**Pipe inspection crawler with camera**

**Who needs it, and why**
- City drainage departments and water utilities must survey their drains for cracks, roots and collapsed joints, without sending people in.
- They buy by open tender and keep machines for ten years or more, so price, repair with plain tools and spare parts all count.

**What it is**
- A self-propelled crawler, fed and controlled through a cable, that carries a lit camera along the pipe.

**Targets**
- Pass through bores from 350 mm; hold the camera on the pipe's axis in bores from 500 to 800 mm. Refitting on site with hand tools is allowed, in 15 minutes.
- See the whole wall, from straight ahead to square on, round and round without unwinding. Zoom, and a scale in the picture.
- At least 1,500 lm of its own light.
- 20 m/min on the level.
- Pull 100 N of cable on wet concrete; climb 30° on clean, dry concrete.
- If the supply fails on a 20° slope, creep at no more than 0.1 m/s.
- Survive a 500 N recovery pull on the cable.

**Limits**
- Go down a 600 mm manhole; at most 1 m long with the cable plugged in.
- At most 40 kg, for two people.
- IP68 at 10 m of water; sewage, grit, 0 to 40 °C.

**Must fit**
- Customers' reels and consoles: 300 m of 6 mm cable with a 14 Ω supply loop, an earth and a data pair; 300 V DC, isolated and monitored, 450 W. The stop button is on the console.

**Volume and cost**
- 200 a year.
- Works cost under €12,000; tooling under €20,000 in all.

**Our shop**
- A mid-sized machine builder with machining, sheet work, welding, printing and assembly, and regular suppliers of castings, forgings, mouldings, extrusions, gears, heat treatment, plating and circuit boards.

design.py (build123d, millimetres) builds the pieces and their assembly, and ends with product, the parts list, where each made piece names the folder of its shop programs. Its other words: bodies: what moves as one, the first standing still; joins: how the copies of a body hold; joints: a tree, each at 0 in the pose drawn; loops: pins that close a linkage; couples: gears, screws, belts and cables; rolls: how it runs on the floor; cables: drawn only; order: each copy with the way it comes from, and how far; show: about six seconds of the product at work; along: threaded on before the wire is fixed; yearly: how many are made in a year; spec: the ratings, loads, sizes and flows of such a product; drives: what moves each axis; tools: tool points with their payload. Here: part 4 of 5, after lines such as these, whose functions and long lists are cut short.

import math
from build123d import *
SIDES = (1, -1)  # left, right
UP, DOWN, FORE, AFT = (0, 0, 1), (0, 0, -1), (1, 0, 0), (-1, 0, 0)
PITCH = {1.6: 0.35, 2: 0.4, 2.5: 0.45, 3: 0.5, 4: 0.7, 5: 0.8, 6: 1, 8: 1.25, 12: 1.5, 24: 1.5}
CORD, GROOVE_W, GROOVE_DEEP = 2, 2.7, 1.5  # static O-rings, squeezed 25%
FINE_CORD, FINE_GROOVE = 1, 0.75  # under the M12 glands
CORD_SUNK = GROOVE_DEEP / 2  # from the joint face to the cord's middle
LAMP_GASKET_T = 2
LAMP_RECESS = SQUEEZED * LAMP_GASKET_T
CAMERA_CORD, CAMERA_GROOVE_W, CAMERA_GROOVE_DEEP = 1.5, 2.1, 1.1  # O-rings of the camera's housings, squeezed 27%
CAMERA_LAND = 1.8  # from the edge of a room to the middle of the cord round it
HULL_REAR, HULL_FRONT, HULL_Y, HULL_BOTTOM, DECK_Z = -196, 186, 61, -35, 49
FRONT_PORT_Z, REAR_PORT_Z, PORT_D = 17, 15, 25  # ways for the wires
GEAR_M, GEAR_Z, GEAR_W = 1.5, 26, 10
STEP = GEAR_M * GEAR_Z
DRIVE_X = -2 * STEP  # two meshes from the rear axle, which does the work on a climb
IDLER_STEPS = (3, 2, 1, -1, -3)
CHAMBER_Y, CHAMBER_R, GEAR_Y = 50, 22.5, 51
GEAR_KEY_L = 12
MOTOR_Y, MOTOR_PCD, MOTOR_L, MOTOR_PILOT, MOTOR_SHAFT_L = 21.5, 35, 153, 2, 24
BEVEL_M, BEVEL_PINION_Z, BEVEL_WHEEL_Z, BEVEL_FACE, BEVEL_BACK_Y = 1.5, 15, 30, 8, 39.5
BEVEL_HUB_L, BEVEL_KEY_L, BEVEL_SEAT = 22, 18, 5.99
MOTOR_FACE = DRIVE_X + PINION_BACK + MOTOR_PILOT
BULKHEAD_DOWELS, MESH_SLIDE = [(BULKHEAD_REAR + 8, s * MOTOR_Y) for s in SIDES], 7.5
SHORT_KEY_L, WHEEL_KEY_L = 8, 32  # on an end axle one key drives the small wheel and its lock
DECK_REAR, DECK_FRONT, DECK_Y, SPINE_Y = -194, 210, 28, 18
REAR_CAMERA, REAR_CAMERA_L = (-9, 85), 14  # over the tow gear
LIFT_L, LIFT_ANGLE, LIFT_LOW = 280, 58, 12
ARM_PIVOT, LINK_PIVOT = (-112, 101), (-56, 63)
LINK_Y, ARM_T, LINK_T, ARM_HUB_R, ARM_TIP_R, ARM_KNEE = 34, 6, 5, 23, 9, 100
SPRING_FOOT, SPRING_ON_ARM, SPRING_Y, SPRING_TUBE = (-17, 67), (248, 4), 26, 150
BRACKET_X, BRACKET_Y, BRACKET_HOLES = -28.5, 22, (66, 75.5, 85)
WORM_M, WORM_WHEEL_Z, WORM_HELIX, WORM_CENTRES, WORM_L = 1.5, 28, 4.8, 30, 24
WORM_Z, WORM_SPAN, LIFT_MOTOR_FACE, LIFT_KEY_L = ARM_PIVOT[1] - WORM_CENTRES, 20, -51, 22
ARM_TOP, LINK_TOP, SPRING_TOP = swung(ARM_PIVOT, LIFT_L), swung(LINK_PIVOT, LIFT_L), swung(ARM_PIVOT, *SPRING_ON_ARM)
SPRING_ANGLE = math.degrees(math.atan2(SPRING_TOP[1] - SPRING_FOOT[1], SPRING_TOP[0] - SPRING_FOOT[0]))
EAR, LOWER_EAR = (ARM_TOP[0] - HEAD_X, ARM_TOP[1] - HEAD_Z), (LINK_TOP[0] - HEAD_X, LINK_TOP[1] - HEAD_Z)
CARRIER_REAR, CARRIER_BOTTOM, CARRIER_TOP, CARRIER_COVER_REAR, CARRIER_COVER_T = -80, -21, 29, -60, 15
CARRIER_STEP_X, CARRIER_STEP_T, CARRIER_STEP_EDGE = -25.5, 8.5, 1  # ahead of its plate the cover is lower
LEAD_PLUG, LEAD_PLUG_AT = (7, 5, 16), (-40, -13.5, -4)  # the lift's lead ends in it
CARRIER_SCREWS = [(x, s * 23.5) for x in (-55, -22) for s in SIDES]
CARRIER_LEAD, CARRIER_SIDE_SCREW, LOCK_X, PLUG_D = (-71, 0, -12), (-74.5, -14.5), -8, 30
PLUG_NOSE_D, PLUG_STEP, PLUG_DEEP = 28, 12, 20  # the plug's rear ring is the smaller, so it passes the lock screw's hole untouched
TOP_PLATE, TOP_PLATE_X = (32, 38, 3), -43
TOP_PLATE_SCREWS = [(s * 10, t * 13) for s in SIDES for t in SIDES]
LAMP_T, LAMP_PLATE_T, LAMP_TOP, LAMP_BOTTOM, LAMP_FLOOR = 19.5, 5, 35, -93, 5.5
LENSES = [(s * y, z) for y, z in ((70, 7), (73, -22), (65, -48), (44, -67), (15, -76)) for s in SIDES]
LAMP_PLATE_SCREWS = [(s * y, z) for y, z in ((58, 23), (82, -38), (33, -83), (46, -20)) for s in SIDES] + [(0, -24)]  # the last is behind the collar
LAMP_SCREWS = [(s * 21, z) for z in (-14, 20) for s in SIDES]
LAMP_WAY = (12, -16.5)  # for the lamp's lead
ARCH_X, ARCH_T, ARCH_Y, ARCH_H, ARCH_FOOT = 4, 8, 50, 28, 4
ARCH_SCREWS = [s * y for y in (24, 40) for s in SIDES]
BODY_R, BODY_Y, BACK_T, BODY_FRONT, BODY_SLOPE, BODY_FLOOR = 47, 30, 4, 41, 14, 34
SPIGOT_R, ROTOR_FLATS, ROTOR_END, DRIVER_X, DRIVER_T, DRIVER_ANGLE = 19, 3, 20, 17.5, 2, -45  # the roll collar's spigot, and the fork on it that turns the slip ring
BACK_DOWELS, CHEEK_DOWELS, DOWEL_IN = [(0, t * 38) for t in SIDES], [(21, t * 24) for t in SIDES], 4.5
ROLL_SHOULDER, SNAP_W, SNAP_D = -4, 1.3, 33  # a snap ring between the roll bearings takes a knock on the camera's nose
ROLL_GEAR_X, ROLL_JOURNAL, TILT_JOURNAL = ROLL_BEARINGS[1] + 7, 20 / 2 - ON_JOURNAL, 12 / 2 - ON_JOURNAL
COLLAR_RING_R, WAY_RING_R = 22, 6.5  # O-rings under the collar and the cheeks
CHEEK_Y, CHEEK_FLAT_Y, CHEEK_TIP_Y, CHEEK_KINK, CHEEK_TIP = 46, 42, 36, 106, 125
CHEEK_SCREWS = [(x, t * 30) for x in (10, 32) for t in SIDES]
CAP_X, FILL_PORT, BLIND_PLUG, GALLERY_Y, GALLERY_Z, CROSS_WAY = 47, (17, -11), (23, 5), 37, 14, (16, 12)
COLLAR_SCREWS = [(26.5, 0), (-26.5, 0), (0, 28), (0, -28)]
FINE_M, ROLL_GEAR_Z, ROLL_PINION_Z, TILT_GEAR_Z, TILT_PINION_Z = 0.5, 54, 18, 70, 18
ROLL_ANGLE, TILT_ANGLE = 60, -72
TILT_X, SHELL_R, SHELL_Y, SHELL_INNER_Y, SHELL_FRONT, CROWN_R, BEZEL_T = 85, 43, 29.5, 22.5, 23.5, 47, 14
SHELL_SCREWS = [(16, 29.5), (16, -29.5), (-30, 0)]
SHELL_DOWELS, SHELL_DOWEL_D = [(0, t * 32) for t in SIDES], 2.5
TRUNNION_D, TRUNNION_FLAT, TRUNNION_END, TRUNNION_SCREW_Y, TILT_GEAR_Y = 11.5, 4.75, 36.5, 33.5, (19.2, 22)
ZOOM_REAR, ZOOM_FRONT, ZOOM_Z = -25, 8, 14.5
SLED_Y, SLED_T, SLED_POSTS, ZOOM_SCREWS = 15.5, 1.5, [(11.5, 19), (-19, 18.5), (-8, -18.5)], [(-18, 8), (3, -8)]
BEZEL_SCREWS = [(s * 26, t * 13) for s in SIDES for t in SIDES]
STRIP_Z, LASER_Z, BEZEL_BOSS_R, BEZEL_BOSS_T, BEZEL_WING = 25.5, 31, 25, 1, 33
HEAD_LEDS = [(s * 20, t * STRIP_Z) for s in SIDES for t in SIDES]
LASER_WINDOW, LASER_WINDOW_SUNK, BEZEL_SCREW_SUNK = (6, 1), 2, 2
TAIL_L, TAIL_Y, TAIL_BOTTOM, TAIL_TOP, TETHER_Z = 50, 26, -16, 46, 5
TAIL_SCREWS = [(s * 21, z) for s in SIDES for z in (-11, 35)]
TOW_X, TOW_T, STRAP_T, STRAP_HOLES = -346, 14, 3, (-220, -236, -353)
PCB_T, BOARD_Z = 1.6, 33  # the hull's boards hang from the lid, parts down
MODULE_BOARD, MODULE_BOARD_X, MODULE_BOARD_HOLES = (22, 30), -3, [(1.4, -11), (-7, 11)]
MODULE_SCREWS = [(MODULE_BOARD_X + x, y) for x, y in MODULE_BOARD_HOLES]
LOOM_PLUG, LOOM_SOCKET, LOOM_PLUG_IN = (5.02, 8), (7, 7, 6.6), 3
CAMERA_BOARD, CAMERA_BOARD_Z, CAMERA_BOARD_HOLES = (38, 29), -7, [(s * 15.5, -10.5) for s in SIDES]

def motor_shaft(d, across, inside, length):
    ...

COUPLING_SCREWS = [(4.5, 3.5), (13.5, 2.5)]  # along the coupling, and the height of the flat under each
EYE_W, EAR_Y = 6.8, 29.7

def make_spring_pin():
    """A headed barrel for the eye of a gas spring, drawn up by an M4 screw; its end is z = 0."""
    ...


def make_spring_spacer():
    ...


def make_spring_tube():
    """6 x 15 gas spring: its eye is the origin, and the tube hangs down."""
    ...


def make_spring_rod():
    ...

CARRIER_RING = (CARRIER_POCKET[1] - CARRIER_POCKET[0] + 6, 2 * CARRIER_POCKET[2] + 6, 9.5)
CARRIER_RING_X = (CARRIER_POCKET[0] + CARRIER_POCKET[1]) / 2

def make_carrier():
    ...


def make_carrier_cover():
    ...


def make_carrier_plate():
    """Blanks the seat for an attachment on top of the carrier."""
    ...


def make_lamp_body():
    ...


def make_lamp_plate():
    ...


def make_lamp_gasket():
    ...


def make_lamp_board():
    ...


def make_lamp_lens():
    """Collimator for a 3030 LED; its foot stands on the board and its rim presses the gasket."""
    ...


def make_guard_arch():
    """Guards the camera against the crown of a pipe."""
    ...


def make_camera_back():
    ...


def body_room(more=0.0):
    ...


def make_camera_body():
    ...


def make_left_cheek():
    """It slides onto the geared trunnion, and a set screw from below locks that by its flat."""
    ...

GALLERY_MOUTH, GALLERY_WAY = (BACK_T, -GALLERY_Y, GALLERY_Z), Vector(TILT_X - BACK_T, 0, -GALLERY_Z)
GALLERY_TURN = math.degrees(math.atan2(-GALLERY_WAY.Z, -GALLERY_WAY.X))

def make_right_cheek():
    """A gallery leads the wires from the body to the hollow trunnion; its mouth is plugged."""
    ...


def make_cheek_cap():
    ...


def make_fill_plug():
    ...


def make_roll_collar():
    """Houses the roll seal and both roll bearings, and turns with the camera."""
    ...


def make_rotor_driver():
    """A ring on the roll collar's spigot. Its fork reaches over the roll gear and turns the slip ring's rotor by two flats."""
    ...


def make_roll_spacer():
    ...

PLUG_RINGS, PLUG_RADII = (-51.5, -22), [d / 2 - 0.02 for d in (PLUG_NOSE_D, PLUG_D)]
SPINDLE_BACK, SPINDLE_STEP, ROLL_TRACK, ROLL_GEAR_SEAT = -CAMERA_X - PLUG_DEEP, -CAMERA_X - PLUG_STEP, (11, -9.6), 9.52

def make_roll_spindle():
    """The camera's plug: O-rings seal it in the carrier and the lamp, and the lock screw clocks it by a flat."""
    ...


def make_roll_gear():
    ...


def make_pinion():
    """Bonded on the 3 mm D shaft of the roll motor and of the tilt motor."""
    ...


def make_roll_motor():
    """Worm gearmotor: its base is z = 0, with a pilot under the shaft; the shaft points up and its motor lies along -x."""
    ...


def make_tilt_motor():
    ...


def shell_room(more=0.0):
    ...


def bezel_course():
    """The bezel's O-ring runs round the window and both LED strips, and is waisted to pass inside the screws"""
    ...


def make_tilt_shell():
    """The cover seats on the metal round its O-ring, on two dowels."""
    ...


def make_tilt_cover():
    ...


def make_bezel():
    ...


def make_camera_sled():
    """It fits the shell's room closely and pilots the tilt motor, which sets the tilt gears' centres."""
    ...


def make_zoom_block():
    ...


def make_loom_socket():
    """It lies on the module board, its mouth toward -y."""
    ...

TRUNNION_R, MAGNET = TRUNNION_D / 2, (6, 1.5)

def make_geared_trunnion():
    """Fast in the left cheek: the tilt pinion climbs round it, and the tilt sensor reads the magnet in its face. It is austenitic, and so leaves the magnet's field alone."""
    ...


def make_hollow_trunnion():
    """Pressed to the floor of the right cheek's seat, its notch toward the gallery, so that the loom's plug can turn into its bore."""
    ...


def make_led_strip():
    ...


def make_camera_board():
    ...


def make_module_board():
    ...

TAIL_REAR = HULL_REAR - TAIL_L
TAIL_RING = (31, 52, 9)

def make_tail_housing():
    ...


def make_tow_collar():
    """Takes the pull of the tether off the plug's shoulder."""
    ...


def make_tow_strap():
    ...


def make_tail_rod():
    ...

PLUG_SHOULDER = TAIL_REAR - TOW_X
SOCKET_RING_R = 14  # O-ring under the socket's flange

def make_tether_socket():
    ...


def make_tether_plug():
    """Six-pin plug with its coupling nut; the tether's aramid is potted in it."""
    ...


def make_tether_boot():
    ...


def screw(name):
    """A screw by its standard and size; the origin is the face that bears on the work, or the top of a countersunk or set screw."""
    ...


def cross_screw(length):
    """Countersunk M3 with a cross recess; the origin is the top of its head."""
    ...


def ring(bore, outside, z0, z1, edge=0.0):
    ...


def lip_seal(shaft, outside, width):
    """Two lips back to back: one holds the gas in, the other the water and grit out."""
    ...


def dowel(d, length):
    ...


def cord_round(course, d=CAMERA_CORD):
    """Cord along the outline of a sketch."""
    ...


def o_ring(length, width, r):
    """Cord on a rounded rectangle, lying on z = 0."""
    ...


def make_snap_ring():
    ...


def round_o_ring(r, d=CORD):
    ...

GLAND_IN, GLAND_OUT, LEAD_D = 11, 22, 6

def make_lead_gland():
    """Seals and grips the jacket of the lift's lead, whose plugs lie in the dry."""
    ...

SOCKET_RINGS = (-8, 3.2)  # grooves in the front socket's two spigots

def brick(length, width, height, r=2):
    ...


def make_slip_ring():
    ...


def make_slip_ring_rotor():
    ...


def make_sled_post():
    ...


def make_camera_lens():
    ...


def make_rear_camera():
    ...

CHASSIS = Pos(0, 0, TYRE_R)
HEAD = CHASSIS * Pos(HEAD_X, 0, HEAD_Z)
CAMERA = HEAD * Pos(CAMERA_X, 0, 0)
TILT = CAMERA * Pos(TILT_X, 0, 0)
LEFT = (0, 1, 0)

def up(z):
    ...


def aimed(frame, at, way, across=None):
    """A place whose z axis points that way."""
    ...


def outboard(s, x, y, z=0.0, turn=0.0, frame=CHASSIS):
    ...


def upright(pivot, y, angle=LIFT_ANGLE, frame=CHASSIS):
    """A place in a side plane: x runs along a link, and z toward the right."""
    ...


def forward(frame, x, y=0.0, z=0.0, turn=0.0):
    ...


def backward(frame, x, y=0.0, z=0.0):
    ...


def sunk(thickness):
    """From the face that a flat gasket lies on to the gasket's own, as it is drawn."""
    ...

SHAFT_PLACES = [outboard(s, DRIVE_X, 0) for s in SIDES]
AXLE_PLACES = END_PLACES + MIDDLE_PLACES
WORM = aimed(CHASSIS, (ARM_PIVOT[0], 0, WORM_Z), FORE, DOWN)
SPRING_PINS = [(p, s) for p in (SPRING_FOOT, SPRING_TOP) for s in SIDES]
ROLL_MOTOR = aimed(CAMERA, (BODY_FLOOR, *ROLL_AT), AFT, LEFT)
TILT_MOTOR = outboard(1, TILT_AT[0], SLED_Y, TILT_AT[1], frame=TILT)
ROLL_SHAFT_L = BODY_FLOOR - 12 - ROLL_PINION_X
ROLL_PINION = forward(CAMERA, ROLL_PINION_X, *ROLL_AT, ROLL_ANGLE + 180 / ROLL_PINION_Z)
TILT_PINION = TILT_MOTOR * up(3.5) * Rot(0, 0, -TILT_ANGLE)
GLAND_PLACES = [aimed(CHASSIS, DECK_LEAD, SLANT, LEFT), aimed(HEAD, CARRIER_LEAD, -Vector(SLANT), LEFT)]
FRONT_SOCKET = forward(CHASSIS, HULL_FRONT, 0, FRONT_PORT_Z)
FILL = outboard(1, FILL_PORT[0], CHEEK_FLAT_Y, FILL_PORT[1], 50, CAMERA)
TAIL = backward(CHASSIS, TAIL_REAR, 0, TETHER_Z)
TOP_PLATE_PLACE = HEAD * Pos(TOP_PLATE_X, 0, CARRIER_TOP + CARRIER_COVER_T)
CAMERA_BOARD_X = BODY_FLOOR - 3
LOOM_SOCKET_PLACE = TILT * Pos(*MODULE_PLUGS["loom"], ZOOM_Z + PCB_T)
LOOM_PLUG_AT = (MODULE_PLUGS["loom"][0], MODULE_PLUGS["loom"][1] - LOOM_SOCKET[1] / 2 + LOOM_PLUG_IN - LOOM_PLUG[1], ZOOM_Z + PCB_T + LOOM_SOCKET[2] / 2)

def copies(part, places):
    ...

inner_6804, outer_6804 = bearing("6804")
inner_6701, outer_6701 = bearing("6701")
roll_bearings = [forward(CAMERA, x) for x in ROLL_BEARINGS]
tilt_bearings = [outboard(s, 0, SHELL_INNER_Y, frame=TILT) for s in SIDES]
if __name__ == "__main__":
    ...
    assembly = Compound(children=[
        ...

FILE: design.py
        *copies(screw("ISO4762 M3x14"), [outboard(s, BRACKET_X, 33 - 2.6, z) for s in SIDES for z in BRACKET_HOLES]),  # Bracket screw
        *copies(make_spring_pin(), [outboard(s, p[0], EAR_Y, p[1]) for p, s in SPRING_PINS]),  # Spring pin
        *copies(make_spring_spacer(), [outboard(s, SPRING_TOP[0], EAR_Y, SPRING_TOP[1]) for s in SIDES]),  # Spring spacer
        *copies(screw("ISO7380 M4x10"), [outboard(s, SPRING_FOOT[0], 33, SPRING_FOOT[1]) for s in SIDES]),  # Spring foot screw
        *copies(screw("ISO7380 M4x16"), [outboard(s, SPRING_TOP[0], LINK_Y + ARM_T, SPRING_TOP[1]) for s in SIDES]),  # Spring top screw
        *copies(make_spring_rod(), [CHASSIS * Pos(SPRING_FOOT[0], s * SPRING_Y, SPRING_FOOT[1]) * Rot(0, 90 - SPRING_ANGLE, 0) for s in SIDES]),  # Gas spring rod
        *copies(make_spring_tube(), [CHASSIS * Pos(SPRING_TOP[0], s * SPRING_Y, SPRING_TOP[1]) * Rot(0, 90 - SPRING_ANGLE, 0) for s in SIDES]),  # Gas spring tube
        *copies(make_lead_gland(), GLAND_PLACES),  # Lead gland
        *copies(round_o_ring(6.5, FINE_CORD), [p * up(FINE_GROOVE / 2) for p in GLAND_PLACES]),  # Gland seal
        HEAD * make_carrier(),  # Carrier-1
        HEAD * up(CARRIER_TOP) * make_carrier_cover(),  # Carrier cover-1
        HEAD * Pos(CARRIER_RING_X, 0, CARRIER_TOP + CORD_SUNK) * o_ring(*CARRIER_RING),  # Carrier seal-1
        *copies(screw("ISO4762 M3x12"), [HEAD * Pos(x, y, CARRIER_TOP + 6) for x, y in CARRIER_SCREWS]),  # Carrier screw
        TOP_PLATE_PLACE * make_carrier_plate(),  # Carrier plate-1
        *copies(cross_screw(8), [TOP_PLATE_PLACE * Pos(x, y, TOP_PLATE[2]) for x, y in TOP_PLATE_SCREWS]),  # Carrier plate screw
        *copies(screw("ISO7380 M4x6"), [outboard(s, CARRIER_SIDE_SCREW[0], DECK_Y, CARRIER_SIDE_SCREW[1], frame=HEAD) for s in SIDES]),  # Accessory screw
        HEAD * Pos(LOCK_X, 0, CARRIER_TOP + CARRIER_STEP_T + 0.5) * screw("ISO4762 M5x25"),  # Lock screw-1
        forward(HEAD, -28) * ring(0, 15.95, 0, 8),  # Camera socket-1
        HEAD * Pos(*LEAD_PLUG_AT) * brick(*LEAD_PLUG, 0.5),  # Lead plug-1
        forward(HEAD, 0, *LAMP_WAY) * ring(2, 4.9, -4.5, LAMP_FLOOR),  # Lamp grommet-1
        HEAD * make_lamp_body(),  # Lamp body-1
        *copies(screw("ISO4762 M4x20"), [forward(HEAD, LAMP_T - 8, y, z) for y, z in LAMP_SCREWS]),  # Lamp screw
        forward(HEAD, LAMP_FLOOR) * make_lamp_board(),  # Lamp board-1
        *copies(make_lamp_lens(), [forward(HEAD, LAMP_FLOOR + PCB_T, y, z) for y, z in LENSES]),  # Lamp lens
        forward(HEAD, LAMP_T - LAMP_RECESS) * sunk(LAMP_GASKET_T) * make_lamp_gasket(),  # Lamp gasket-1
        forward(HEAD, LAMP_T) * make_lamp_plate(),  # Lamp plate-1
        *copies(cross_screw(12), [forward(HEAD, LAMP_T + LAMP_PLATE_T, y, z) for y, z in LAMP_PLATE_SCREWS]),  # Lamp plate screw
        forward(HEAD, ARCH_X, 0, LAMP_TOP) * make_guard_arch(),  # Guard arch-1
        *copies(screw("ISO4762 M3x10"), [HEAD * Pos(ARCH_X + ARCH_T / 2, y, LAMP_TOP + ARCH_FOOT) for y in ARCH_SCREWS]),  # Arch screw
        forward(CAMERA, 0) * make_roll_spindle(),  # Roll spindle-1
        forward(CAMERA, PLUG_RINGS[0] + GROOVE_W / 2) * round_o_ring(PLUG_NOSE_D / 2 - CORD_SUNK),  # Spindle seal-1
        *copies(round_o_ring(PLUG_D / 2 - CORD_SUNK), [forward(CAMERA, PLUG_RINGS[1] + GROOVE_W / 2), FRONT_SOCKET * up(SOCKET_RINGS[1] + GROOVE_W / 2)]),  # Plug seal
        forward(CAMERA, SPINDLE_BACK) * ring(0, 12.5, 0, 10),  # Camera plug-1
        forward(CAMERA, -5) * make_slip_ring(),  # Slip ring-1
        forward(CAMERA, 0, turn=DRIVER_ANGLE) * make_slip_ring_rotor(),  # Slip ring rotor-1
        forward(CAMERA, 0, turn=DRIVER_ANGLE) * make_rotor_driver(),  # Rotor driver-1
        forward(CAMERA, 0) * make_roll_collar(),  # Roll collar-1
        forward(CAMERA, -9) * lip_seal(22, 30, 4),  # Roll seal-1
        *copies(inner_6804, roll_bearings),  # Roll bearing inner
        *copies(outer_6804, roll_bearings),  # Roll bearing outer
        forward(CAMERA, ROLL_SHOULDER + 7) * make_snap_ring(),  # Snap ring-1
        forward(CAMERA, ROLL_SHOULDER + 7) * make_roll_spacer(),  # Roll spacer-1
        forward(CAMERA, ROLL_GEAR_X, turn=ROLL_ANGLE) * make_roll_gear(),  # Roll gear-1
        *copies(screw("ISO4762 M3x16"), [backward(CAMERA, 3.2 - 9, y, z) for y, z in COLLAR_SCREWS]),  # Collar screw
        CAMERA * make_camera_back(),  # Camera back-1
        forward(CAMERA, CORD_SUNK) * round_o_ring(COLLAR_RING_R),  # Collar seal-1
        forward(CAMERA, BACK_T + CAMERA_GROOVE_DEEP / 2) * cord_round(body_room(CAMERA_LAND)),  # Body seal-1
        CAMERA * make_camera_body(),  # Camera body-1
        *copies(dowel(3, 8), [backward(CAMERA, BACK_T + DOWEL_IN, y, z) for y, z in BACK_DOWELS] + [outboard(s, x, BODY_Y - DOWEL_IN, z, frame=CAMERA) for s in SIDES for x, z in CHEEK_DOWELS]),  # Body dowel
        outboard(1, FILL_PORT[0], BODY_Y - 7, FILL_PORT[1], frame=CAMERA) * dowel(5.52, 7),  # Check valve-1
        *copies(round_o_ring(WAY_RING_R), [outboard(s, x, BODY_Y - CORD_SUNK, z, frame=CAMERA) for s, (x, z) in zip(SIDES, (FILL_PORT, CROSS_WAY))]),  # Cheek seal
        ROLL_MOTOR * make_roll_motor(),  # Roll motor-1
        ROLL_PINION * up(ROLL_SHAFT_L) * Rot(180, 0, 0) * motor_shaft(3, 2.5, 6, ROLL_SHAFT_L),  # Roll motor shaft-1
        *copies(screw("ISO4762 M2x16"), [ROLL_MOTOR * Pos(s * 6.8, 0, 12) for s in SIDES]),  # Roll motor screw
        *copies(make_pinion(), [ROLL_PINION, TILT_PINION]),  # Pinion
        backward(CAMERA, CAMERA_BOARD_X, 0, CAMERA_BOARD_Z) * make_camera_board(),  # Camera board-1
        *copies(ring(2.2, 4, 0, 3), [forward(CAMERA, CAMERA_BOARD_X, y, CAMERA_BOARD_Z + z) for y, z in CAMERA_BOARD_HOLES]),  # Camera board spacer
        *copies(screw("ISO4762 M2x8"), [backward(CAMERA, CAMERA_BOARD_X - PCB_T, y, CAMERA_BOARD_Z + z) for y, z in CAMERA_BOARD_HOLES]),  # Camera board screw
        CAMERA * make_left_cheek(),  # Left cheek-1
        CAMERA * make_right_cheek(),  # Right cheek-1
        aimed(CAMERA, GALLERY_MOUTH, GALLERY_WAY) * ring(0, 6.96, 1, 7),  # Gallery plug-1
        *copies(screw("ISO4762 M3x8"), [outboard(s, x, BODY_Y + 2.5, z, frame=CAMERA) for s in SIDES for x, z in CHEEK_SCREWS]),  # Cheek screw
        *copies(make_cheek_cap(), [outboard(s, CAP_X, CHEEK_FLAT_Y, frame=CAMERA) for s in SIDES]),  # Cheek cap
        *copies(screw("ISO7380 M3x6"), [outboard(s, CAP_X, CHEEK_FLAT_Y + 1.5, frame=CAMERA) for s in SIDES]),  # Cap screw
        FILL * ring(6.2, 11, 0, 1),  # Fill washer-1
        FILL * up(1) * make_fill_plug(),  # Fill plug-1
        outboard(1, 0, 0, 0, 90, TILT) * make_geared_trunnion(),  # Geared trunnion-1
        outboard(1, 0, TILT_GEAR_Y[0], frame=TILT) * ring(0, MAGNET[0], 0, MAGNET[1]),  # Tilt magnet-1
        aimed(TILT, (0, TRUNNION_SCREW_Y, -TRUNNION_FLAT - 8), DOWN) * screw("ISO4026 M3x8"),  # Trunnion screw-1
        *copies(ring(12.1, 24, 0.05, 0.45), [outboard(s, 0, SHELL_Y, frame=TILT) for s in SIDES]),  # Tilt washer
        outboard(-1, 0, 0, 0, GALLERY_TURN, TILT) * make_hollow_trunnion(),  # Hollow trunnion-1
        *copies(inner_6701, tilt_bearings),  # Tilt bearing inner
        *copies(outer_6701, tilt_bearings),  # Tilt bearing outer
        *copies(lip_seal(12, 18, 3), [p * up(4) for p in tilt_bearings]),  # Tilt seal
        TILT * make_tilt_shell(),  # Tilt shell-1
        outboard(1, 0, SHELL_INNER_Y - CAMERA_GROOVE_DEEP / 2, frame=TILT) * cord_round(shell_room(CAMERA_LAND)),  # Shell seal-1
        *copies(dowel(SHELL_DOWEL_D, 6), [outboard(1, x, SHELL_INNER_Y - 3.5, z, frame=TILT) for x, z in SHELL_DOWELS]),  # Shell dowel
        TILT * make_tilt_cover(),  # Tilt cover-1
        *copies(screw("ISO4762 M2x10"), [outboard(1, x, SHELL_Y - 2.2, z, frame=TILT) for x, z in SHELL_SCREWS]),  # Tilt cover screw
        *copies(make_sled_post(), [outboard(1, x, -SHELL_INNER_Y, z, frame=TILT) for x, z in SLED_POSTS]),  # Sled post
        upright((0, 0), SLED_Y + SLED_T, 0, TILT) * make_camera_sled(),  # Camera sled-1
        *copies(screw("ISO4762 M2x5"), [outboard(1, x, SLED_Y + SLED_T, z, frame=TILT) for x, z in SLED_POSTS + ZOOM_SCREWS]),  # Sled screw
        TILT * make_zoom_block(),  # Zoom block-1
        TILT * Pos(MODULE_BOARD_X, 0, ZOOM_Z) * make_module_board(),  # Module board-1
        *copies(screw("ISO4762 M2x5"), [TILT * Pos(x, y, ZOOM_Z + PCB_T) for x, y in MODULE_SCREWS]),  # Module board screw
        LOOM_SOCKET_PLACE * make_loom_socket(),  # Loom socket-1
        aimed(TILT, LOOM_PLUG_AT, LEFT) * dowel(*LOOM_PLUG),  # Loom plug-1
        outboard(1, 0, SLED_Y + SLED_T, frame=TILT) * brick(9, 9, 1.6),  # Tilt sensor-1
        TILT_MOTOR * make_tilt_motor(),  # Tilt motor-1
        TILT_PINION * up(-3.5) * motor_shaft(3, 2.5, 5, 6.7),  # Tilt motor shaft-1
        *copies(screw("ISO4762 M1.6x4"), [TILT_MOTOR * Pos(s * 4.5, 0, SLED_T) for s in SIDES]),  # Tilt motor screw
        *copies(make_led_strip(), [forward(TILT, SHELL_FRONT, 0, t * STRIP_Z, 90 - 90 * t) for t in SIDES]),  # LED strip
        forward(TILT, SHELL_FRONT + CAMERA_GROOVE_DEEP / 2) * cord_round(bezel_course()),  # Bezel seal-1
        TILT * make_bezel(),  # Bezel-1
        forward(TILT, SHELL_FRONT + 4) * ring(0, 38, 0, 3),  # Window-1
        *copies(make_camera_lens(), [forward(TILT, SHELL_FRONT + 4.5, y, z) for y, z in HEAD_LEDS]),  # LED lens
        *copies(ring(0, 4, 0, 8), [forward(TILT, SHELL_FRONT + 3.8, 0, t * LASER_Z) for t in SIDES]),  # Laser
        *copies(ring(0, LASER_WINDOW[0], 0, LASER_WINDOW[1]), [forward(TILT, SHELL_FRONT + BEZEL_T - LASER_WINDOW_SUNK, 0, t * LASER_Z) for t in SIDES]),  # Laser window
        *copies(screw("ISO4762 M2.5x16"), [forward(TILT, SHELL_FRONT + BEZEL_T - BEZEL_SCREW_SUNK, y, z) for y, z in BEZEL_SCREWS]),  # Bezel screw
        CHASSIS * make_tail_housing(),  # Tail housing-1
        forward(CHASSIS, HULL_REAR - CORD_SUNK, 0, REAR_PORT_Z) * o_ring(*TAIL_RING),  # Tail seal-1
        *copies(screw("ISO4762 M4x50"), [backward(CHASSIS, TAIL_REAR + 7, y, z) for y, z in TAIL_SCREWS]),  # Tail screw
        backward(CHASSIS, DECK_REAR + REAR_CAMERA_L, *REAR_CAMERA) * make_rear_camera(),  # Rear camera-1
        TAIL * make_tether_socket(),  # Tether socket-1
        TAIL * up(CORD_SUNK) * round_o_ring(SOCKET_RING_R),  # Socket seal-1
        TAIL * make_tether_plug(),  # Tether plug-1
        CHASSIS * make_tail_rod(),  # Tail rod-1
        CHASSIS * make_tow_collar(),  # Tow collar-1
        *copies(make_tow_strap(), [outboard(s, 0, TAIL_Y, TETHER_Z) for s in SIDES]),  # Tow strap
        *copies(screw("ISO7380 M4x10"), [outboard(s, x, TAIL_Y + STRAP_T, TETHER_Z) for s in SIDES for x in STRAP_HOLES]),  # Strap screw
        TAIL * up(PLUG_SHOULDER + TOW_T) * make_tether_boot(),  # Tether boot-1
    ])


# ---------------------------------------------------------------- product


def n(piece, *numbers):
    """Names of copies."""
    return [f"{piece}-{k}" for k in numbers or (1,)]


def first(piece, count, start=1):
    return n(piece, *range(start, start + count))


def spot(frame, x, y, z):
    return [round(v, 3) for v in (frame * Pos(x, y, z)).position]


def made(material, finish):
    return {"material": material, "finish": finish}


def bought(name, finish=None, grams=None, material=None, **more):
    return {"bought": name, **{k: v for k, v in (("finish", finish), ("grams", grams), ("material", material)) if v}, **more}


def thread(d, start, end, male=False):
    return {"male": male, "d": d, "pitch": PITCH[d], "from": list(start), "to": list(end)}


ALUMINIUM, STAINLESS, SHAFT_STEEL, GEAR_STEEL = "aluminium 6061-T6", "stainless steel 303", "stainless steel 420", "alloy steel 42CrMo4"
NICKEL, PALE_NICKEL, ORANGE, BLACK, BRIGHT = "#b3a88f nickel", "#cfc9b8 nickel", "#e8965a anodised aluminium", "#1c1c1e anodised aluminium", "aluminium"
DRIVE_MOTOR = "DC motor 48 V 150 W with 42 mm planetary gearbox 66:1 and encoder"
LIFT_MOTOR = "DC motor 12 V 12 W with 22 mm planetary gearbox 231:1 and encoder"
ROLL_GEARMOTOR = "DC motor 12 V 1 W with worm gearbox, 0.2 N m at 15 rpm, two-channel encoder and slip clutch"
TILT_GEARMOTOR = "DC motor 12 V 1 W with 12 mm gearbox 1000:1, 0.1 N m at 20 rpm, and slip clutch"
BIG_WHEEL = "pneumatic wheel 9 x 3.50-4 on a split steel rim"
GAS_SPRING = "gas spring 6 x 15, stroke 80, 40 N"

MADE = {
    "Hull": made("brass CC754S", NICKEL), "Lid": made(ALUMINIUM, NICKEL), "Side cover": made(ALUMINIUM, NICKEL), "Side rail": made(ALUMINIUM, PALE_NICKEL), "Carrying handle": made(ALUMINIUM, BLACK),
    "End axle": made(SHAFT_STEEL, "stainless steel"), "Middle axle": made(SHAFT_STEEL, "stainless steel"), "Drive shaft": made(GEAR_STEEL, "steel"),
    "Axle gear": made(GEAR_STEEL, "steel"), "Idler gear": made(GEAR_STEEL, "steel"), "Motor bulkhead": made(ALUMINIUM, BRIGHT), "Pinion spacer": made(STAINLESS, "stainless steel"), "Bevel guard": made("PA12", "light grey plastic"),
    "Wheel hub": made(ALUMINIUM, BRIGHT), "Wheel tyre": made("rubber NR", "black rubber"), "Wheel lock": made(STAINLESS, "stainless steel"), "End wheel lock": made(STAINLESS, "stainless steel"), "Hub adapter": made(ALUMINIUM, BRIGHT),
    "Deck": made(ALUMINIUM, PALE_NICKEL), "Deck cleat": made("stainless steel 304", "stainless steel"), "Nose": made(ALUMINIUM, PALE_NICKEL),
    "Worm": made(GEAR_STEEL, "steel"), "Worm block": made(ALUMINIUM, BRIGHT), "Lift motor mount": made(ALUMINIUM, BRIGHT),
    "Lift cap": made(ALUMINIUM, PALE_NICKEL), "Lift shaft": made(SHAFT_STEEL, "stainless steel"), "Lift arm": made(ALUMINIUM, BLACK), "Arm web": made("aluminium 5052-H32", BLACK),
    "End washer": made(STAINLESS, "stainless steel"), "Arm bush": made("acetal (POM)", "black plastic"), "Link bush": made("acetal (POM)", "light grey plastic"), "Pivot bolt": made(STAINLESS, "stainless steel"),
    "Lattice link": made("stainless steel 304", "stainless steel"), "Left spring bracket": made(STAINLESS, "stainless steel"), "Right spring bracket": made(STAINLESS, "stainless steel"),
    "Spring pin": made(STAINLESS, "stainless steel"), "Spring spacer": made(STAINLESS, "stainless steel"), "Link washer": made(STAINLESS, "stainless steel"),
    "Carrier": made(ALUMINIUM, PALE_NICKEL), "Carrier cover": made(ALUMINIUM, PALE_NICKEL), "Carrier plate": made(ALUMINIUM, PALE_NICKEL), "Lamp body": made(ALUMINIUM, PALE_NICKEL), "Lamp plate": made(ALUMINIUM, PALE_NICKEL),
    "Guard arch": made(ALUMINIUM, BRIGHT), "Lamp gasket": made("silicone", "grey rubber"), "Thrust washer": made("acetal (POM)", "black plastic"), "Rotor driver": made("PA12", "light grey plastic"),
    "Roll spindle": made(SHAFT_STEEL, "stainless steel"), "Roll spacer": made(STAINLESS, "stainless steel"), "Roll collar": made(ALUMINIUM, BLACK), "Roll gear": made("brass C360", "brass"),
    "Camera back": made(ALUMINIUM, ORANGE), "Camera body": made(ALUMINIUM, ORANGE), "Left cheek": made(ALUMINIUM, ORANGE), "Right cheek": made(ALUMINIUM, ORANGE),
    "Cheek cap": made(ALUMINIUM, BLACK), "Fill plug": made(STAINLESS, "stainless steel"), "Geared trunnion": made("stainless steel 316", "chrome"), "Hollow trunnion": made(SHAFT_STEEL, "stainless steel"),
    "Tilt shell": made(ALUMINIUM, BLACK), "Tilt cover": made(ALUMINIUM, BLACK), "Bezel": made(ALUMINIUM, BRIGHT), "Camera sled": made(ALUMINIUM, BRIGHT),
    "Tail housing": made(ALUMINIUM, PALE_NICKEL), "Tow collar": made(ALUMINIUM, PALE_NICKEL), "Tow strap": made("stainless steel 304", "stainless steel"),
    "Tail rod": made("stainless steel 304", "stainless steel"), "Tether boot": made("rubber CR", "black rubber"),
    "Drive board": made("FR4", "green plastic"), "Control board": made("FR4", "green plastic"), "Camera board": made("FR4", "green plastic"), "Module board": made("FR4", "green plastic"),
    "Lamp board": made("FR4", "white plastic"), "LED strip": made("FR4", "white plastic"),
}
SCREWS = {
    "ISO4762 M1.6x4": ["Tilt motor screw"], "ISO4762 M2x5": ["Sled screw", "Module board screw"], "ISO4762 M2x8": ["Camera board screw"], "ISO4762 M2x10": ["Tilt cover screw"], "ISO4762 M2x12": ["Lift motor screw"],
    "ISO4762 M2x16": ["Roll motor screw"], "ISO4762 M2.5x16": ["Bezel screw"], "ISO4762 M3x6": ["Earth screw"], "ISO4762 M3x8": ["Cheek screw"], "ISO4762 M3x12": ["Carrier screw"], "ISO4762 M3x14": ["Bracket screw"],
    "ISO4762 M3x10": ["Board screw", "Arch screw"], "ISO4762 M3x16": ["Nose screw", "Collar screw"], "ISO4762 M4x8": ["Cleat foot screw"], "ISO4762 M4x10": ["Lid screw", "Deck screw"],
    "ISO4762 M4x12": ["Cover screw"], "ISO4762 M4x14": ["Lid tail screw", "Block screw"], "ISO4762 M4x20": ["Lamp screw"], "ISO4762 M4x40": ["Mount screw"], "ISO4762 M4x50": ["Tail screw", "Bulkhead screw"],
    "ISO4762 M5x12": ["Wheel screw", "Arm screw"], "ISO4762 M5x16": ["Adapter screw"], "ISO4762 M5x25": ["Lock screw"], "ISO7380 M3x6": ["Cap screw", "Guard screw"], "ISO7380 M3x8": ["Cleat screw", "Web screw", "Brake resistor screw"], "ISO7380 M3x10": ["Dump resistor screw"],
    "ISO7380 M4x6": ["Accessory screw"], "ISO7380 M4x10": ["Spring foot screw", "Strap screw"], "ISO7380 M4x12": ["Rail screw"], "ISO7380 M4x16": ["Spring top screw"], "ISO7380 M4x20": ["Handle screw"], "ISO7380 M4x30": ["Motor screw"],
    "ISO10642 M3x8": ["Socket screw"], "ISO4017 M8x20": ["Rim bolt"],
    "ISO4026 M3x4": ["Coupling screw"], "ISO4026 M3x8": ["Trunnion screw"], "ISO4032 M8": ["Rim nut"], "ISO7089 M8": ["Rim washer"],
}
THREADS = {  # where two made pieces screw together
    "Pivot bolt": [thread(6, (0, 0, -2), (0, 0, -11), True)],
    "Carrier": [thread(6, (EAR[0], s * DECK_Y, EAR[1]), (EAR[0], s * (DECK_Y - 13), EAR[1])) for s in SIDES],
    "Fill plug": [thread(6, (0, 0, -2), (0, 0, -9), True)],
    "Left cheek": [thread(6, (FILL_PORT[0], CHEEK_FLAT_Y, FILL_PORT[1]), (FILL_PORT[0], BODY_Y, FILL_PORT[1]))],
}
PIECES = {
    **{name: {"folder": name.lower().replace(" ", "_"), **piece, **({"threads": THREADS[name]} if name in THREADS else {})} for name, piece in MADE.items()},
    **{name: bought(size, "stainless steel", material="stainless steel 304") for size, names in SCREWS.items() for name in names},
    **{f"{name} bearing {half}": bought(f"BEARING {number}") for name, number in (("Shaft", 6902), ("Wall", 6802), ("Cover", 6804), ("Roll", 6804), ("Worm", 6000)) for half in ("inner", "outer")},
    **{f"Tilt bearing {half}": bought("thin-section ball bearing 6701, 12 x 18 x 4", "steel", 1.5, "bearing steel 100Cr6") for half in ("inner", "outer")},
    **{f"Axle bearing {half}": bought("ball bearing 6904, 20 x 37 x 9", "steel", 18, "bearing steel 100Cr6") for half in ("inner", "outer")},
    **{f"Deep bearing {half}": bought("double-row ball bearing 3902, 15 x 28 x 10", "steel", 11, "bearing steel 100Cr6") for half in ("inner", "outer")},
    **{name: bought(f"O-ring {size} x {CAMERA_CORD}", "black rubber", material="rubber NBR") for name, size in (("Body seal", 55), ("Shell seal", 57), ("Bezel seal", 74))},
    **{name: bought(f"O-ring {size} x 2", "black rubber", material="rubber NBR") for name, size in (("Lid seal", 228), ("Side cover seal", 246), ("Deck seal", 202), ("Carrier seal", 36), ("Tail seal", 46), ("Socket seal", 26), ("Plug seal", 27), ("Spindle seal", 25), ("Port seal", 22), ("Cap seal", 42), ("Collar seal", 42), ("Cheek seal", 11))},
    **{name: bought(f"double-acting rotary lip seal {size}", "black rubber", material="rubber NBR") for name, size in (("Axle seal", "20 x 30 x 5"), ("Shaft seal", "15 x 26 x 7"), ("Roll seal", "22 x 30 x 4"), ("Tilt seal", "12 x 18 x 3"))},
    **{name: bought(f"parallel key DIN 6885 B {size}", "steel", material="steel C45") for name, size in (("Gear key", f"6 x 6 x {GEAR_KEY_L}"), ("Lift key", f"5 x 5 x {LIFT_KEY_L}"), ("Bevel key", f"4 x 4 x {BEVEL_KEY_L}"))},
    **{name: bought(f"stainless parallel key DIN 6885 B 5 x 3 x {length}", "stainless steel", material="stainless steel 316") for name, length in (("Short key", SHORT_KEY_L), ("Wheel key", WHEEL_KEY_L))},
    **{name: bought(f"cross-recessed countersunk screw ISO 7046 M3 x {length}", "stainless steel", material="stainless steel 304", threads=[thread(3, (0, 0, -2), (0, 0, -length), True)]) for name, length in (("Carrier plate screw", 8), ("Lamp plate screw", 12))},
    "Idler pin": bought("hardened and ground dowel pin 10 h6 x 22", "steel", material="bearing steel 100Cr6"),
    "Idler bearing": bought("drawn-cup needle roller bearing HK 1010, greased", "steel", 4, "bearing steel 100Cr6"),
    "Bulkhead dowel": bought("ISO2338 6x12"), "Body dowel": bought("ISO2338 3x8"), "Shell dowel": bought("ISO2338 2.5x6"),
    "Adapter pin": bought("ISO2338 4x12", "stainless steel", material="stainless steel 304"), "Deck dowel": bought("ISO2338 4x10", "stainless steel", material="stainless steel 304"),
    "Snap ring": bought("snap ring for a 32 mm bore, SB 32", "blackened steel", material="spring steel", flexible=True),
    "Tilt washer": bought("thrust washer 12 x 24 x 0.4", "white plastic", material="PTFE"),
    "Check valve": bought("press-in check valve 5.5 x 7, opens at 0.1 bar", "stainless steel", 1, "stainless steel 303"),
    "Tilt magnet": bought("neodymium magnet 6 x 1.5, magnetised across", "nickel", 0.3),
    "Tilt sensor": bought("absolute magnetic angle sensor module 9 x 9, 3.3 V", "black plastic", 0.5),
    "Loom plug": bought("keyed round micro plug 5 mm, 10 pins", "black plastic", 1), "Loom socket": bought("keyed round micro socket 5 mm, 10 pins, right-angled for a board", "black plastic", 1),
    "Dump resistor": bought("insulated power resistor TO-247, 27 ohm 100 W", "black plastic", 4), "Brake resistor": bought("insulated power resistor TO-220, 5.6 ohm 50 W", "black plastic", 2),
    "Gland seal": bought("O-ring 12 x 1", "black rubber", material="rubber NBR"),
    "Earth lug": bought("ring terminal M3, tinned", "tin", material="copper"),
    "Earth washer": bought("toothed lock washer DIN 6797 A 3.2", "stainless steel", material="stainless steel 304"),
    "Circlip": bought("circlip DIN 471 12 x 1", "blackened steel", material="spring steel", flexible=True),
    "Pinion": bought("pinion module 0.5, 18 teeth, 3 mm D bore", "brass", material="brass C360"),
    "Way plug": bought("flush sealing plug M8 x 6, with thread sealant", "stainless steel", material="stainless steel 304", threads=[thread(8, (0, 0, 0), (0, 0, -6), True)]),
    "Gallery plug": bought("blanking plug 7 x 6", BRIGHT, material=ALUMINIUM),
    "Fill washer": bought("bonded seal for M6, 11 x 1", "stainless steel", material="stainless steel 304"),
    "Screw cap": bought("barbed push-in plug for a 6 mm hole", "black rubber", material="TPE"),
    "Block dowel": bought("spring pin ISO 8752 5 x 14", "blackened steel", material="spring steel"),
    "Lamp grommet": bought("cable grommet 2 x 4.5 x 10", "black rubber", material="silicone"),
    "Link screw": bought("shoulder screw 6 x 8, M5 x 9.5", "stainless steel", material="stainless steel 304", threads=[thread(5, (0, 0, 0), (0, 0, -9.5), True)]),
    "Bevel wheel": bought("case-hardened straight bevel gear, module 1.5, 30 teeth, 60 HRC", "steel", material="case-hardening steel 16MnCr5"),
    "Bevel pinion": bought("case-hardened straight bevel pinion shaft, module 1.5, 15 teeth, 60 HRC", "steel", material="case-hardening steel 16MnCr5"),
    "Worm wheel": bought("throated worm wheel, module 1.5, 28 teeth, for a single-start right-hand worm", "bronze", material="phosphor bronze"),
    "Drive motor": bought(DRIVE_MOTOR, "black paint", 900, threads=[thread(4, (s * MOTOR_PCD / 8**0.5, t * MOTOR_PCD / 8**0.5, 0), (s * MOTOR_PCD / 8**0.5, t * MOTOR_PCD / 8**0.5, -10)) for s in SIDES for t in SIDES]),
    "Drive motor shaft": bought(DRIVE_MOTOR, "steel", 21),
    "Lift motor": bought(LIFT_MOTOR, "black paint", 140, threads=[thread(2, (s * 6, t * 6, 0), (s * 6, t * 6, -5)) for s in SIDES for t in SIDES]),
    "Lift motor shaft": bought(LIFT_MOTOR, "steel", 5),
    "Coupling": bought("rigid shaft coupling 6 to 8 mm, 14 x 18", "steel", 16, threads=[thread(3, (7, 0, z), (flat, 0, z)) for z, flat in COUPLING_SCREWS]),
    "Lift sensor": bought("hollow-shaft potentiometer 10 kOhm with end switches", "black plastic", 10),
    "Lift sensor rotor": bought("hollow-shaft potentiometer 10 kOhm with end switches", "white plastic", 2),
    "Gas spring tube": bought(GAS_SPRING, "black paint", 70, "steel C45"), "Gas spring rod": bought(GAS_SPRING, "chrome", 30, "steel C45"),
    "Roll motor": bought(ROLL_GEARMOTOR, "steel", 18), "Roll motor shaft": bought(ROLL_GEARMOTOR, "steel", 1),
    "Tilt motor": bought(TILT_GEARMOTOR, "steel", 13, threads=[thread(1.6, (s * 4.5, 0, 0), (s * 4.5, 0, -3)) for s in SIDES]), "Tilt motor shaft": bought(TILT_GEARMOTOR, "steel", 0.6),
    "Slip ring": bought("capsule slip ring 12.5 mm, 8 ways, 2 A", "black plastic", 7), "Slip ring rotor": bought("capsule slip ring 12.5 mm, 8 ways, 2 A", "black plastic", 2),
    "Zoom block": bought("10x zoom camera block 12 V 3 W", "black plastic", 70, threads=[thread(2, (x, SLED_Y, z), (x, SLED_Y - 4, z)) for x, z in ZOOM_SCREWS] + [thread(2, (x, y, ZOOM_Z), (x, y, ZOOM_Z - 4)) for x, y in MODULE_SCREWS]),
    "Sled post": bought("spacer pillar M2 x 38, male and female", "brass", material="brass C360", threads=[thread(2, (0, 0, 0), (0, 0, -4), True), thread(2, (0, 0, SHELL_INNER_Y + SLED_Y), (0, 0, SHELL_INNER_Y + SLED_Y - 6))]),
    "Window": bought("sapphire window 38 x 3", "clear", material="glass"), "Laser window": bought("sapphire window 6 x 1", "clear", material="glass"),
    "LED lens": bought("LED collimator lens 10 mm", "clear", material="acrylic"), "Lamp lens": bought("LED collimator lens 22 mm, polycarbonate", "clear", material="PC"),
    "Laser": bought("laser diode module 4 x 8, 5 V 1 mW", "brass", 1),
    "Rear camera": bought("sealed rear camera with LED ring, 12 V 100 mA", "black plastic", 12),
    "Power converter": bought("isolated DC-DC converter brick 200-420 V to 48 V, 500 W, with 3 A input fuse and 11 A current limit", "black plastic", 80),
    "Tether modem": bought("two-wire video and data modem 12 V 2 W", "dark grey plastic", 20),
    "Board spacer": bought("spacer 3.2 x 6 x 3", "white plastic", material="PA6"), "Camera board spacer": bought("spacer 2.2 x 4 x 3", "white plastic", material="PA6"),
    "Fill valve": bought("tank valve M8 with cap and sealing ring", "brass", material="brass C360", threads=[thread(8, (0, 0, 0), (0, 0, -8), True)]),

    "Lead gland": bought("cable gland M12 x 1.5 for 3.5 to 7 mm, IP68 to 10 bar", "nickel", 16, threads=[thread(12, (0, 0, 0), (0, 0, -GLAND_IN), True)]),
    "Lead plug": bought("keyed and latched wire-to-wire plug with its socket, 8 pins, 2 A", "white plastic", 2),
    "Front socket": bought("sealed flange socket, 4 pins, 5 A", "stainless steel", 90),
    "Camera socket": bought("keyed socket insert, 8 pins, 2 A", "black plastic", 3), "Camera plug": bought("keyed plug insert, 8 pins, 2 A", "black plastic", 3),
    "Tether socket": bought("keyed and sealed bulkhead socket M24 x 1.5, 6 pins, 400 V 5 A", "stainless steel", 70, threads=[thread(24, (0, 0, 0), (0, 0, -12), True)]),
    "Tether plug": bought("keyed and sealed tether plug with coupling nut, 6 pins, 400 V 5 A", "stainless steel", 280),
    "Rim": bought(BIG_WHEEL, "#dce9f2 paint", material="steel DC01"), "Big tyre": bought(BIG_WHEEL, "black rubber", material="rubber NR"),
    "Tyre valve": bought(BIG_WHEEL, "#6b5a3c brass", material="brass C360"),
}

# Bodies and joints. Each side's train runs from the front axle (station 4) to the rear one (station -4).
BODIES, JOINTS, COUPLES, JOINS = {"chassis": []}, [], [], []


def hinge(name, on, moves, at, axis, members=None, **more):
    if members:
        BODIES[moves] = members
    JOINTS.append({"name": name, "type": "hinge", "on": on, "moves": moves, "at": at, "axis": list(axis), **more})


def join(how, piece, others):
    JOINS.extend([other, piece, how] for other in others)


for i, (word, s) in enumerate(zip(("left", "right"), SIDES), 1):
    stations = {}
    for k, a, name in ((4, i, f"{word} drive"), (-4, i + 2, f"{word} rear axle")):
        inner = [f"Deep bearing inner-{a}", f"Axle bearing inner-{a}"]
        wheel = [f"{p}-{a}" for p in ("Wheel hub", "Wheel tyre", "Wheel key", "End wheel lock", "Hub adapter", "Adapter screw", "Rim", "Big tyre", "Tyre valve")] + [f"End washer-{a + 2}"]
        pins = first("Adapter pin", 3, 3 * a - 2)
        bolts = [c for p in ("Rim bolt", "Rim washer", "Rim nut") for c in first(p, 4, 4 * a - 3)]
        stations[k] = (name, f"Axle gear-{a}", [f"End axle-{a}", f"Gear key-{a}", *inner, *wheel, *pins, *bolts])
        join("press", f"End axle-{a}", [*inner, f"Axle gear-{a}"])
        join("press", f"Hub adapter-{a}", pins)
    inner = [f"Wall bearing inner-{i}", f"Axle bearing inner-{i + 4}"]
    stations[0] = (f"{word} middle axle", f"Axle gear-{i + 4}", [f"Middle axle-{i}", f"Gear key-{i + 4}", *inner, f"Short key-{i}", f"Wheel hub-{i + 4}", f"Wheel tyre-{i + 4}", f"Wheel lock-{i}", f"Wheel screw-{i}"])
    join("press", f"Middle axle-{i}", [*inner, f"Axle gear-{i + 4}"])
    inner = [f"Axle bearing inner-{i + 6}", f"Cover bearing inner-{i}"]
    stations[round(DRIVE_X / STEP)] = (f"{word} drive shaft", f"Axle gear-{i + 6}", [f"Drive shaft-{i}", f"Gear key-{i + 6}", *inner, f"Bevel key-{i}", f"Bevel wheel-{i}", f"Circlip-{i}"])
    join("press", f"Drive shaft-{i}", [*inner, f"Axle gear-{i + 6}"])
    join("snap", f"Drive shaft-{i}", [f"Circlip-{i}"])
    for j, k in enumerate(IDLER_STEPS):
        stations[k] = (f"{word} idler {j + 1}", f"Idler gear-{2 * j + i}", [f"Idler bearing-{2 * j + i}"])
        join("press", f"Idler gear-{2 * j + i}", [f"Idler bearing-{2 * j + i}"])
    for k in range(4, -5, -1):
        name, gear, members = stations[k]
        hinge(name, "chassis", f"{word} front axle" if k == 4 else name, spot(CHASSIS, k * STEP, s * (GEAR_Y + GEAR_W / 2), 0), LEFT, [gear, *members])
        if k < 4:
            COUPLES.append({"follows": name, "drive": stations[k + 1][0], "ratio": -1, "between": [gear, stations[k + 1][1]]})
    inner = n("Shaft bearing inner", i + 2, i + 4)
    hinge(f"{word} motor", "chassis", f"{word} motor", spot(CHASSIS, MOTOR_FACE, s * MOTOR_Y, 0), FORE, [f"Drive motor shaft-{i}", f"Bevel pinion-{i}", *inner])
    join("press", f"Bevel pinion-{i}", inner)
    COUPLES.append({"follows": f"{word} motor", "drive": f"{word} drive shaft", "ratio": -s * BEVEL_WHEEL_Z / BEVEL_PINION_Z, "between": [f"Bevel pinion-{i}", f"Bevel wheel-{i}"]})
    join("press", f"Side cover-{i}", n("Axle seal", i, i + 2, i + 4))
    join("press", f"Lift cap-{i}", [f"Shaft bearing outer-{i}", f"Shaft seal-{i}"])
    join("press", f"Worm block-{i}", [f"Block dowel-{3 - i}"])
    join("press", f"Lift arm-{i}", [f"Arm bush-{i}"])
    join("press", f"Lattice link-{i}", n("Link bush", i, i + 2))

RIGHT, DROP = (0, -1, 0), LIFT_ANGLE - LIFT_LOW
side_spot = lambda p, y=0: spot(CHASSIS, p[0], y, p[1])
hinge("lift", "chassis", "arm", side_spot(ARM_PIVOT), RIGHT, range=[-DROP, 0], members=[
    "Lift shaft-1", "Lift key-1", "Worm wheel-1", "Lift sensor rotor-1", "Arm web-1", *n("Shaft bearing inner", 1, 2), *first("Web screw", 6), *n("Spring pin", 3, 4),
    *[c for p in ("Lift arm", "Thrust washer", "End washer", "Arm screw", "Arm bush", "Spring spacer", "Spring top screw") for c in n(p, 1, 2)]])
hinge("worm", "chassis", "worm", spot(WORM, 0, 0, 0), FORE, ["Worm-1", "Coupling-1", "Lift motor shaft-1", *n("Coupling screw", 1, 2), *n("Worm bearing inner", 1, 2)])
hinge("carrier pivot", "arm", "carrier", side_spot(ARM_TOP), RIGHT, range=[0, DROP], members=[
    *[f"{p}-1" for p in ("Carrier", "Carrier cover", "Carrier plate", "Carrier seal", "Lock screw", "Lead plug", "Camera socket", "Lamp grommet", "Lamp body", "Lamp board", "Lamp gasket", "Lamp plate", "Guard arch", "Roll spindle", "Spindle seal", "Plug seal", "Camera plug", "Slip ring", "Roll spacer", "Roll gear")],
    "Lead gland-2", "Gland seal-2", *n("Link screw", 3, 4), *n("Link washer", 3, 4), *first("Lamp lens", 10), *first("Lamp plate screw", 9),
    *[c for p in ("Carrier screw", "Carrier plate screw", "Lamp screw", "Arch screw") for c in first(p, 4)],
    *[c for p in ("Pivot bolt", "Accessory screw", "Roll bearing inner") for c in n(p, 1, 2)]])
LOOPS = []
SPRING_WAY = [math.cos(math.radians(SPRING_ANGLE)), 0, math.sin(math.radians(SPRING_ANGLE))]
SPRING_STROKE = 78
for i, (word, s) in enumerate(zip(("left", "right"), SIDES), 1):
    y = s * (LINK_Y + LINK_T / 2)
    hinge(f"{word} link", "chassis", f"{word} link", side_spot(LINK_PIVOT, y), RIGHT, [f"Lattice link-{i}", *n("Link bush", i, i + 2)], range=[-DROP, 0])
    LOOPS.append({"between": [f"{word} link", "carrier"], "at": side_spot(LINK_TOP, y), "axis": RIGHT})
    hinge(f"{word} spring foot", "chassis", f"{word} spring rod", side_spot(SPRING_FOOT, s * SPRING_Y), RIGHT, [f"Gas spring rod-{i}"], range=[-52, 0])
    BODIES[f"{word} spring tube"] = [f"Gas spring tube-{i}"]
    JOINTS.append({"name": f"{word} spring stroke", "type": "slide", "on": f"{word} spring rod", "moves": f"{word} spring tube", "at": side_spot(SPRING_FOOT, s * SPRING_Y), "axis": SPRING_WAY, "range": [-SPRING_STROKE, 0]})
    LOOPS.append({"between": [f"{word} spring tube", "arm"], "at": side_spot(SPRING_TOP, s * SPRING_Y), "axis": RIGHT})
hinge("camera roll", "carrier", "fork", spot(CAMERA, 0, 0, 0), FORE, [
    *[f"{p}-1" for p in ("Roll collar", "Roll seal", "Slip ring rotor", "Rotor driver", "Camera back", "Camera body", "Roll motor", "Camera board", "Left cheek", "Right cheek", "Fill plug", "Geared trunnion", "Hollow trunnion")],
    "Collar seal-1", "Snap ring-1", "Body seal-1", "Gallery plug-1", "Check valve-1", "Fill washer-1", "Tilt magnet-1", "Trunnion screw-1", *first("Body dowel", 6), *first("Collar screw", 4), *first("Cheek screw", 8),
    *[c for p in ("Roll bearing outer", "Roll motor screw", "Camera board spacer", "Camera board screw", "Cheek seal", "Cheek cap", "Cap screw", "Tilt washer", "Tilt bearing inner") for c in n(p, 1, 2)]])
hinge("roll pinion", "fork", "roll pinion", spot(ROLL_MOTOR, 0, 0, 12), FORE, ["Roll motor shaft-1", "Pinion-1"])
hinge("tilt", "fork", "module", spot(TILT, 0, 0, 0), RIGHT, range=[-90, 90], members=[
    *[f"{p}-1" for p in ("Tilt shell", "Shell seal", "Tilt cover", "Camera sled", "Zoom block", "Module board", "Loom socket", "Loom plug", "Tilt sensor", "Tilt motor", "Bezel seal", "Bezel", "Window")],
    *first("Sled post", 3), *first("Tilt cover screw", 3), *first("Sled screw", 5),
    *[c for p in ("LED lens", "Bezel screw") for c in first(p, 4)], *[c for p in ("Tilt bearing outer", "Tilt seal", "Shell dowel", "Tilt motor screw", "Module board screw", "LED strip", "Laser", "Laser window") for c in n(p, 1, 2)]])
hinge("tilt pinion", "module", "tilt pinion", spot(TILT_MOTOR, 0, 0, 0), RIGHT, ["Tilt motor shaft-1", "Pinion-2"])
COUPLES += [
    {"follows": "worm", "drive": "lift", "ratio": -WORM_WHEEL_Z, "between": ["Worm-1", "Worm wheel-1"]},
    {"follows": "roll pinion", "drive": "camera roll", "ratio": ROLL_GEAR_Z / ROLL_PINION_Z, "between": ["Pinion-1", "Roll gear-1"]},
    {"follows": "tilt pinion", "drive": "tilt", "ratio": TILT_GEAR_Z / TILT_PINION_Z, "between": ["Pinion-2", "Geared trunnion-1"]},
]

join("press", "Hull-1", first("Idler pin", 10) + n("Bulkhead dowel", 1, 2))
join("press", "Lid-1", n("Block dowel", 1, 2) + n("Deck dowel", 1, 2))
join("glue", "Hull-1", ["Power converter-1"])  # thermal adhesive
join("glue", "Power converter-1", ["Tether modem-1"])
JOINS += [[f"Wheel tyre-{k}", f"Wheel hub-{k}", "overmould"] for k in range(1, 7)]
join("press", "Deck-1", n("Lift cap", 1, 2) + first("Screw cap", 4))
join("glue", "Lift cap-1", ["Lift sensor-1"])
join("press", "Worm wheel-1", ["Lift sensor rotor-1"])
join("press", "Worm-1", n("Worm bearing inner", 1, 2))
join("press", "Lamp body-1", ["Lamp grommet-1"])
join("glue", "Carrier-1", ["Camera socket-1", "Lead plug-1"])
join("glue", "Lamp body-1", ["Lamp board-1"])  # thermal adhesive
join("glue", "Lamp board-1", first("Lamp lens", 10))
join("glue", "Roll spindle-1", ["Camera plug-1", "Slip ring-1"])
join("press", "Roll spindle-1", ["Roll gear-1"])
join("press", "Roll collar-1", ["Roll seal-1", *n("Roll bearing outer", 1, 2)])
join("snap", "Roll collar-1", ["Snap ring-1"])
join("glue", "Roll collar-1", ["Rotor driver-1"])
join("press", "Camera body-1", ["Check valve-1", *first("Body dowel", 6)])
join("glue", "Pinion-1", ["Roll motor shaft-1"])
join("glue", "Pinion-2", ["Tilt motor shaft-1"])
join("glue", "Geared trunnion-1", ["Tilt magnet-1"])
join("glue", "Camera sled-1", ["Tilt sensor-1"])
join("solder", "Module board-1", ["Loom socket-1"])
join("press", "Loom socket-1", ["Loom plug-1"])
join("press", "Hollow trunnion-1", ["Right cheek-1"])  # retaining compound seals it in the cheek
join("glue", "Right cheek-1", ["Gallery plug-1"])
join("press", "Tilt cover-1", ["Tilt bearing outer-1", "Tilt seal-1"])
join("press", "Tilt shell-1", ["Tilt bearing outer-2", "Tilt seal-2", *n("Shell dowel", 1, 2)])
join("glue", "Tilt shell-1", n("LED strip", 1, 2))
join("glue", "Bezel-1", ["Window-1", *first("LED lens", 4), *n("Laser", 1, 2), *n("Laser window", 1, 2)])
join("glue", "Deck-1", ["Rear camera-1"])
join("glue", "Deck-1", ["Tail rod-1"])  # it stays on when the collar comes off with the tether
join("press", "Tether plug-1", ["Tether boot-1"])


# Order of assembly
def put(names, way=None, travel=60, **more):
    return {"put": names if isinstance(names, list) else [names], **({"from": list(way), "travel": travel} if way else {}), **more}


def group(name, *steps):
    return {"group": name, "steps": list(steps)}


def rings(piece, *numbers):
    return n(f"{piece} bearing inner", *numbers) + n(f"{piece} bearing outer", *numbers)


def key_way(place):
    return [round(v, 4) for v in Plane(place).x_dir]


BOTH = [(1, LEFT, RIGHT), (2, RIGHT, LEFT)]  # copy, outward, inward
ORDER = [put("Hull-1"), put(n("Bulkhead dowel", 1, 2), UP, 80)]
for i, out, back in BOTH:  # each shaft takes its bearings on the press, by their inner rings; it then slides into the hull, and the cover slides onto it
    ORDER.append(put(n("Idler pin", *range(i, 11, 2)), out))
    shafts = [(f"End axle-{a}", a, rings("Deep", a), rings("Axle", a)) for a in (i, i + 2)]
    shafts += [(f"Middle axle-{i}", i + 4, rings("Wall", i), rings("Axle", i + 4)), (f"Drive shaft-{i}", i + 6, rings("Axle", i + 6), rings("Cover", i))]
    for shaft, a, in_hull, in_cover in shafts:
        way = key_way((AXLE_PLACES + SHAFT_PLACES)[a - 1])
        steps = [put(shaft), put(in_hull, back, 40), put(f"Gear key-{a}", way, 10), put(f"Axle gear-{a}", out, 80), put(in_cover, out)] + [put(f"Bevel key-{i}", way, 10)] * (a > 6)
        ORDER.append(group(f"shaft {a}", *steps))
    ORDER.append(put(f"@shaft {i + 6}", out))
    for a in range(i, 11, 2):
        ORDER += [group(f"idler {a}", put(f"Idler gear-{a}"), put(f"Idler bearing-{a}", out, 15)), put(f"@idler {a}", out, 30)]
    ORDER += [put(f"@shaft {a}", out) for a in (i, i + 2, i + 4)]
    ORDER += [put(f"{piece}-{i}", path=[[0, (BEVEL_HUB_L + 4) * back[1], 0], [0, 0, 80]]) for piece in ("Bevel wheel", "Circlip")]
    ORDER.append(group(f"pinion {i}", put(f"Bevel pinion-{i}"), put(rings("Shaft", i + 2), FORE, 30), put(f"Pinion spacer-{i}", FORE, 20), put(rings("Shaft", i + 4), FORE, 10)))
ORDER += [
    group("drives", put("Motor bulkhead-1"), *[step for i in (1, 2) for step in (put(f"@pinion {i}", FORE, 40), put([f"Drive motor-{i}", f"Drive motor shaft-{i}"], FORE, 40))], put(first("Motor screw", 8), AFT, 35)),
    put("@drives", path=[[MESH_SLIDE, 0, 0], [0, 0, 80]]), put(first("Bulkhead screw", 4), UP, 80), put("Bevel guard-1", UP, 80), put(n("Guard screw", 1, 2), UP, 40),
]
for i, out, back in BOTH:
    ORDER += [
        group(f"cover {i}", put(f"Side cover-{i}"), put(n("Axle seal", i, i + 2, i + 4), out, 20), put(f"Side cover seal-{i}", back, 10)),
        put(f"@cover {i}", out, 70), put(first("Cover screw", 20, 20 * i - 19), out, 20),
    ]
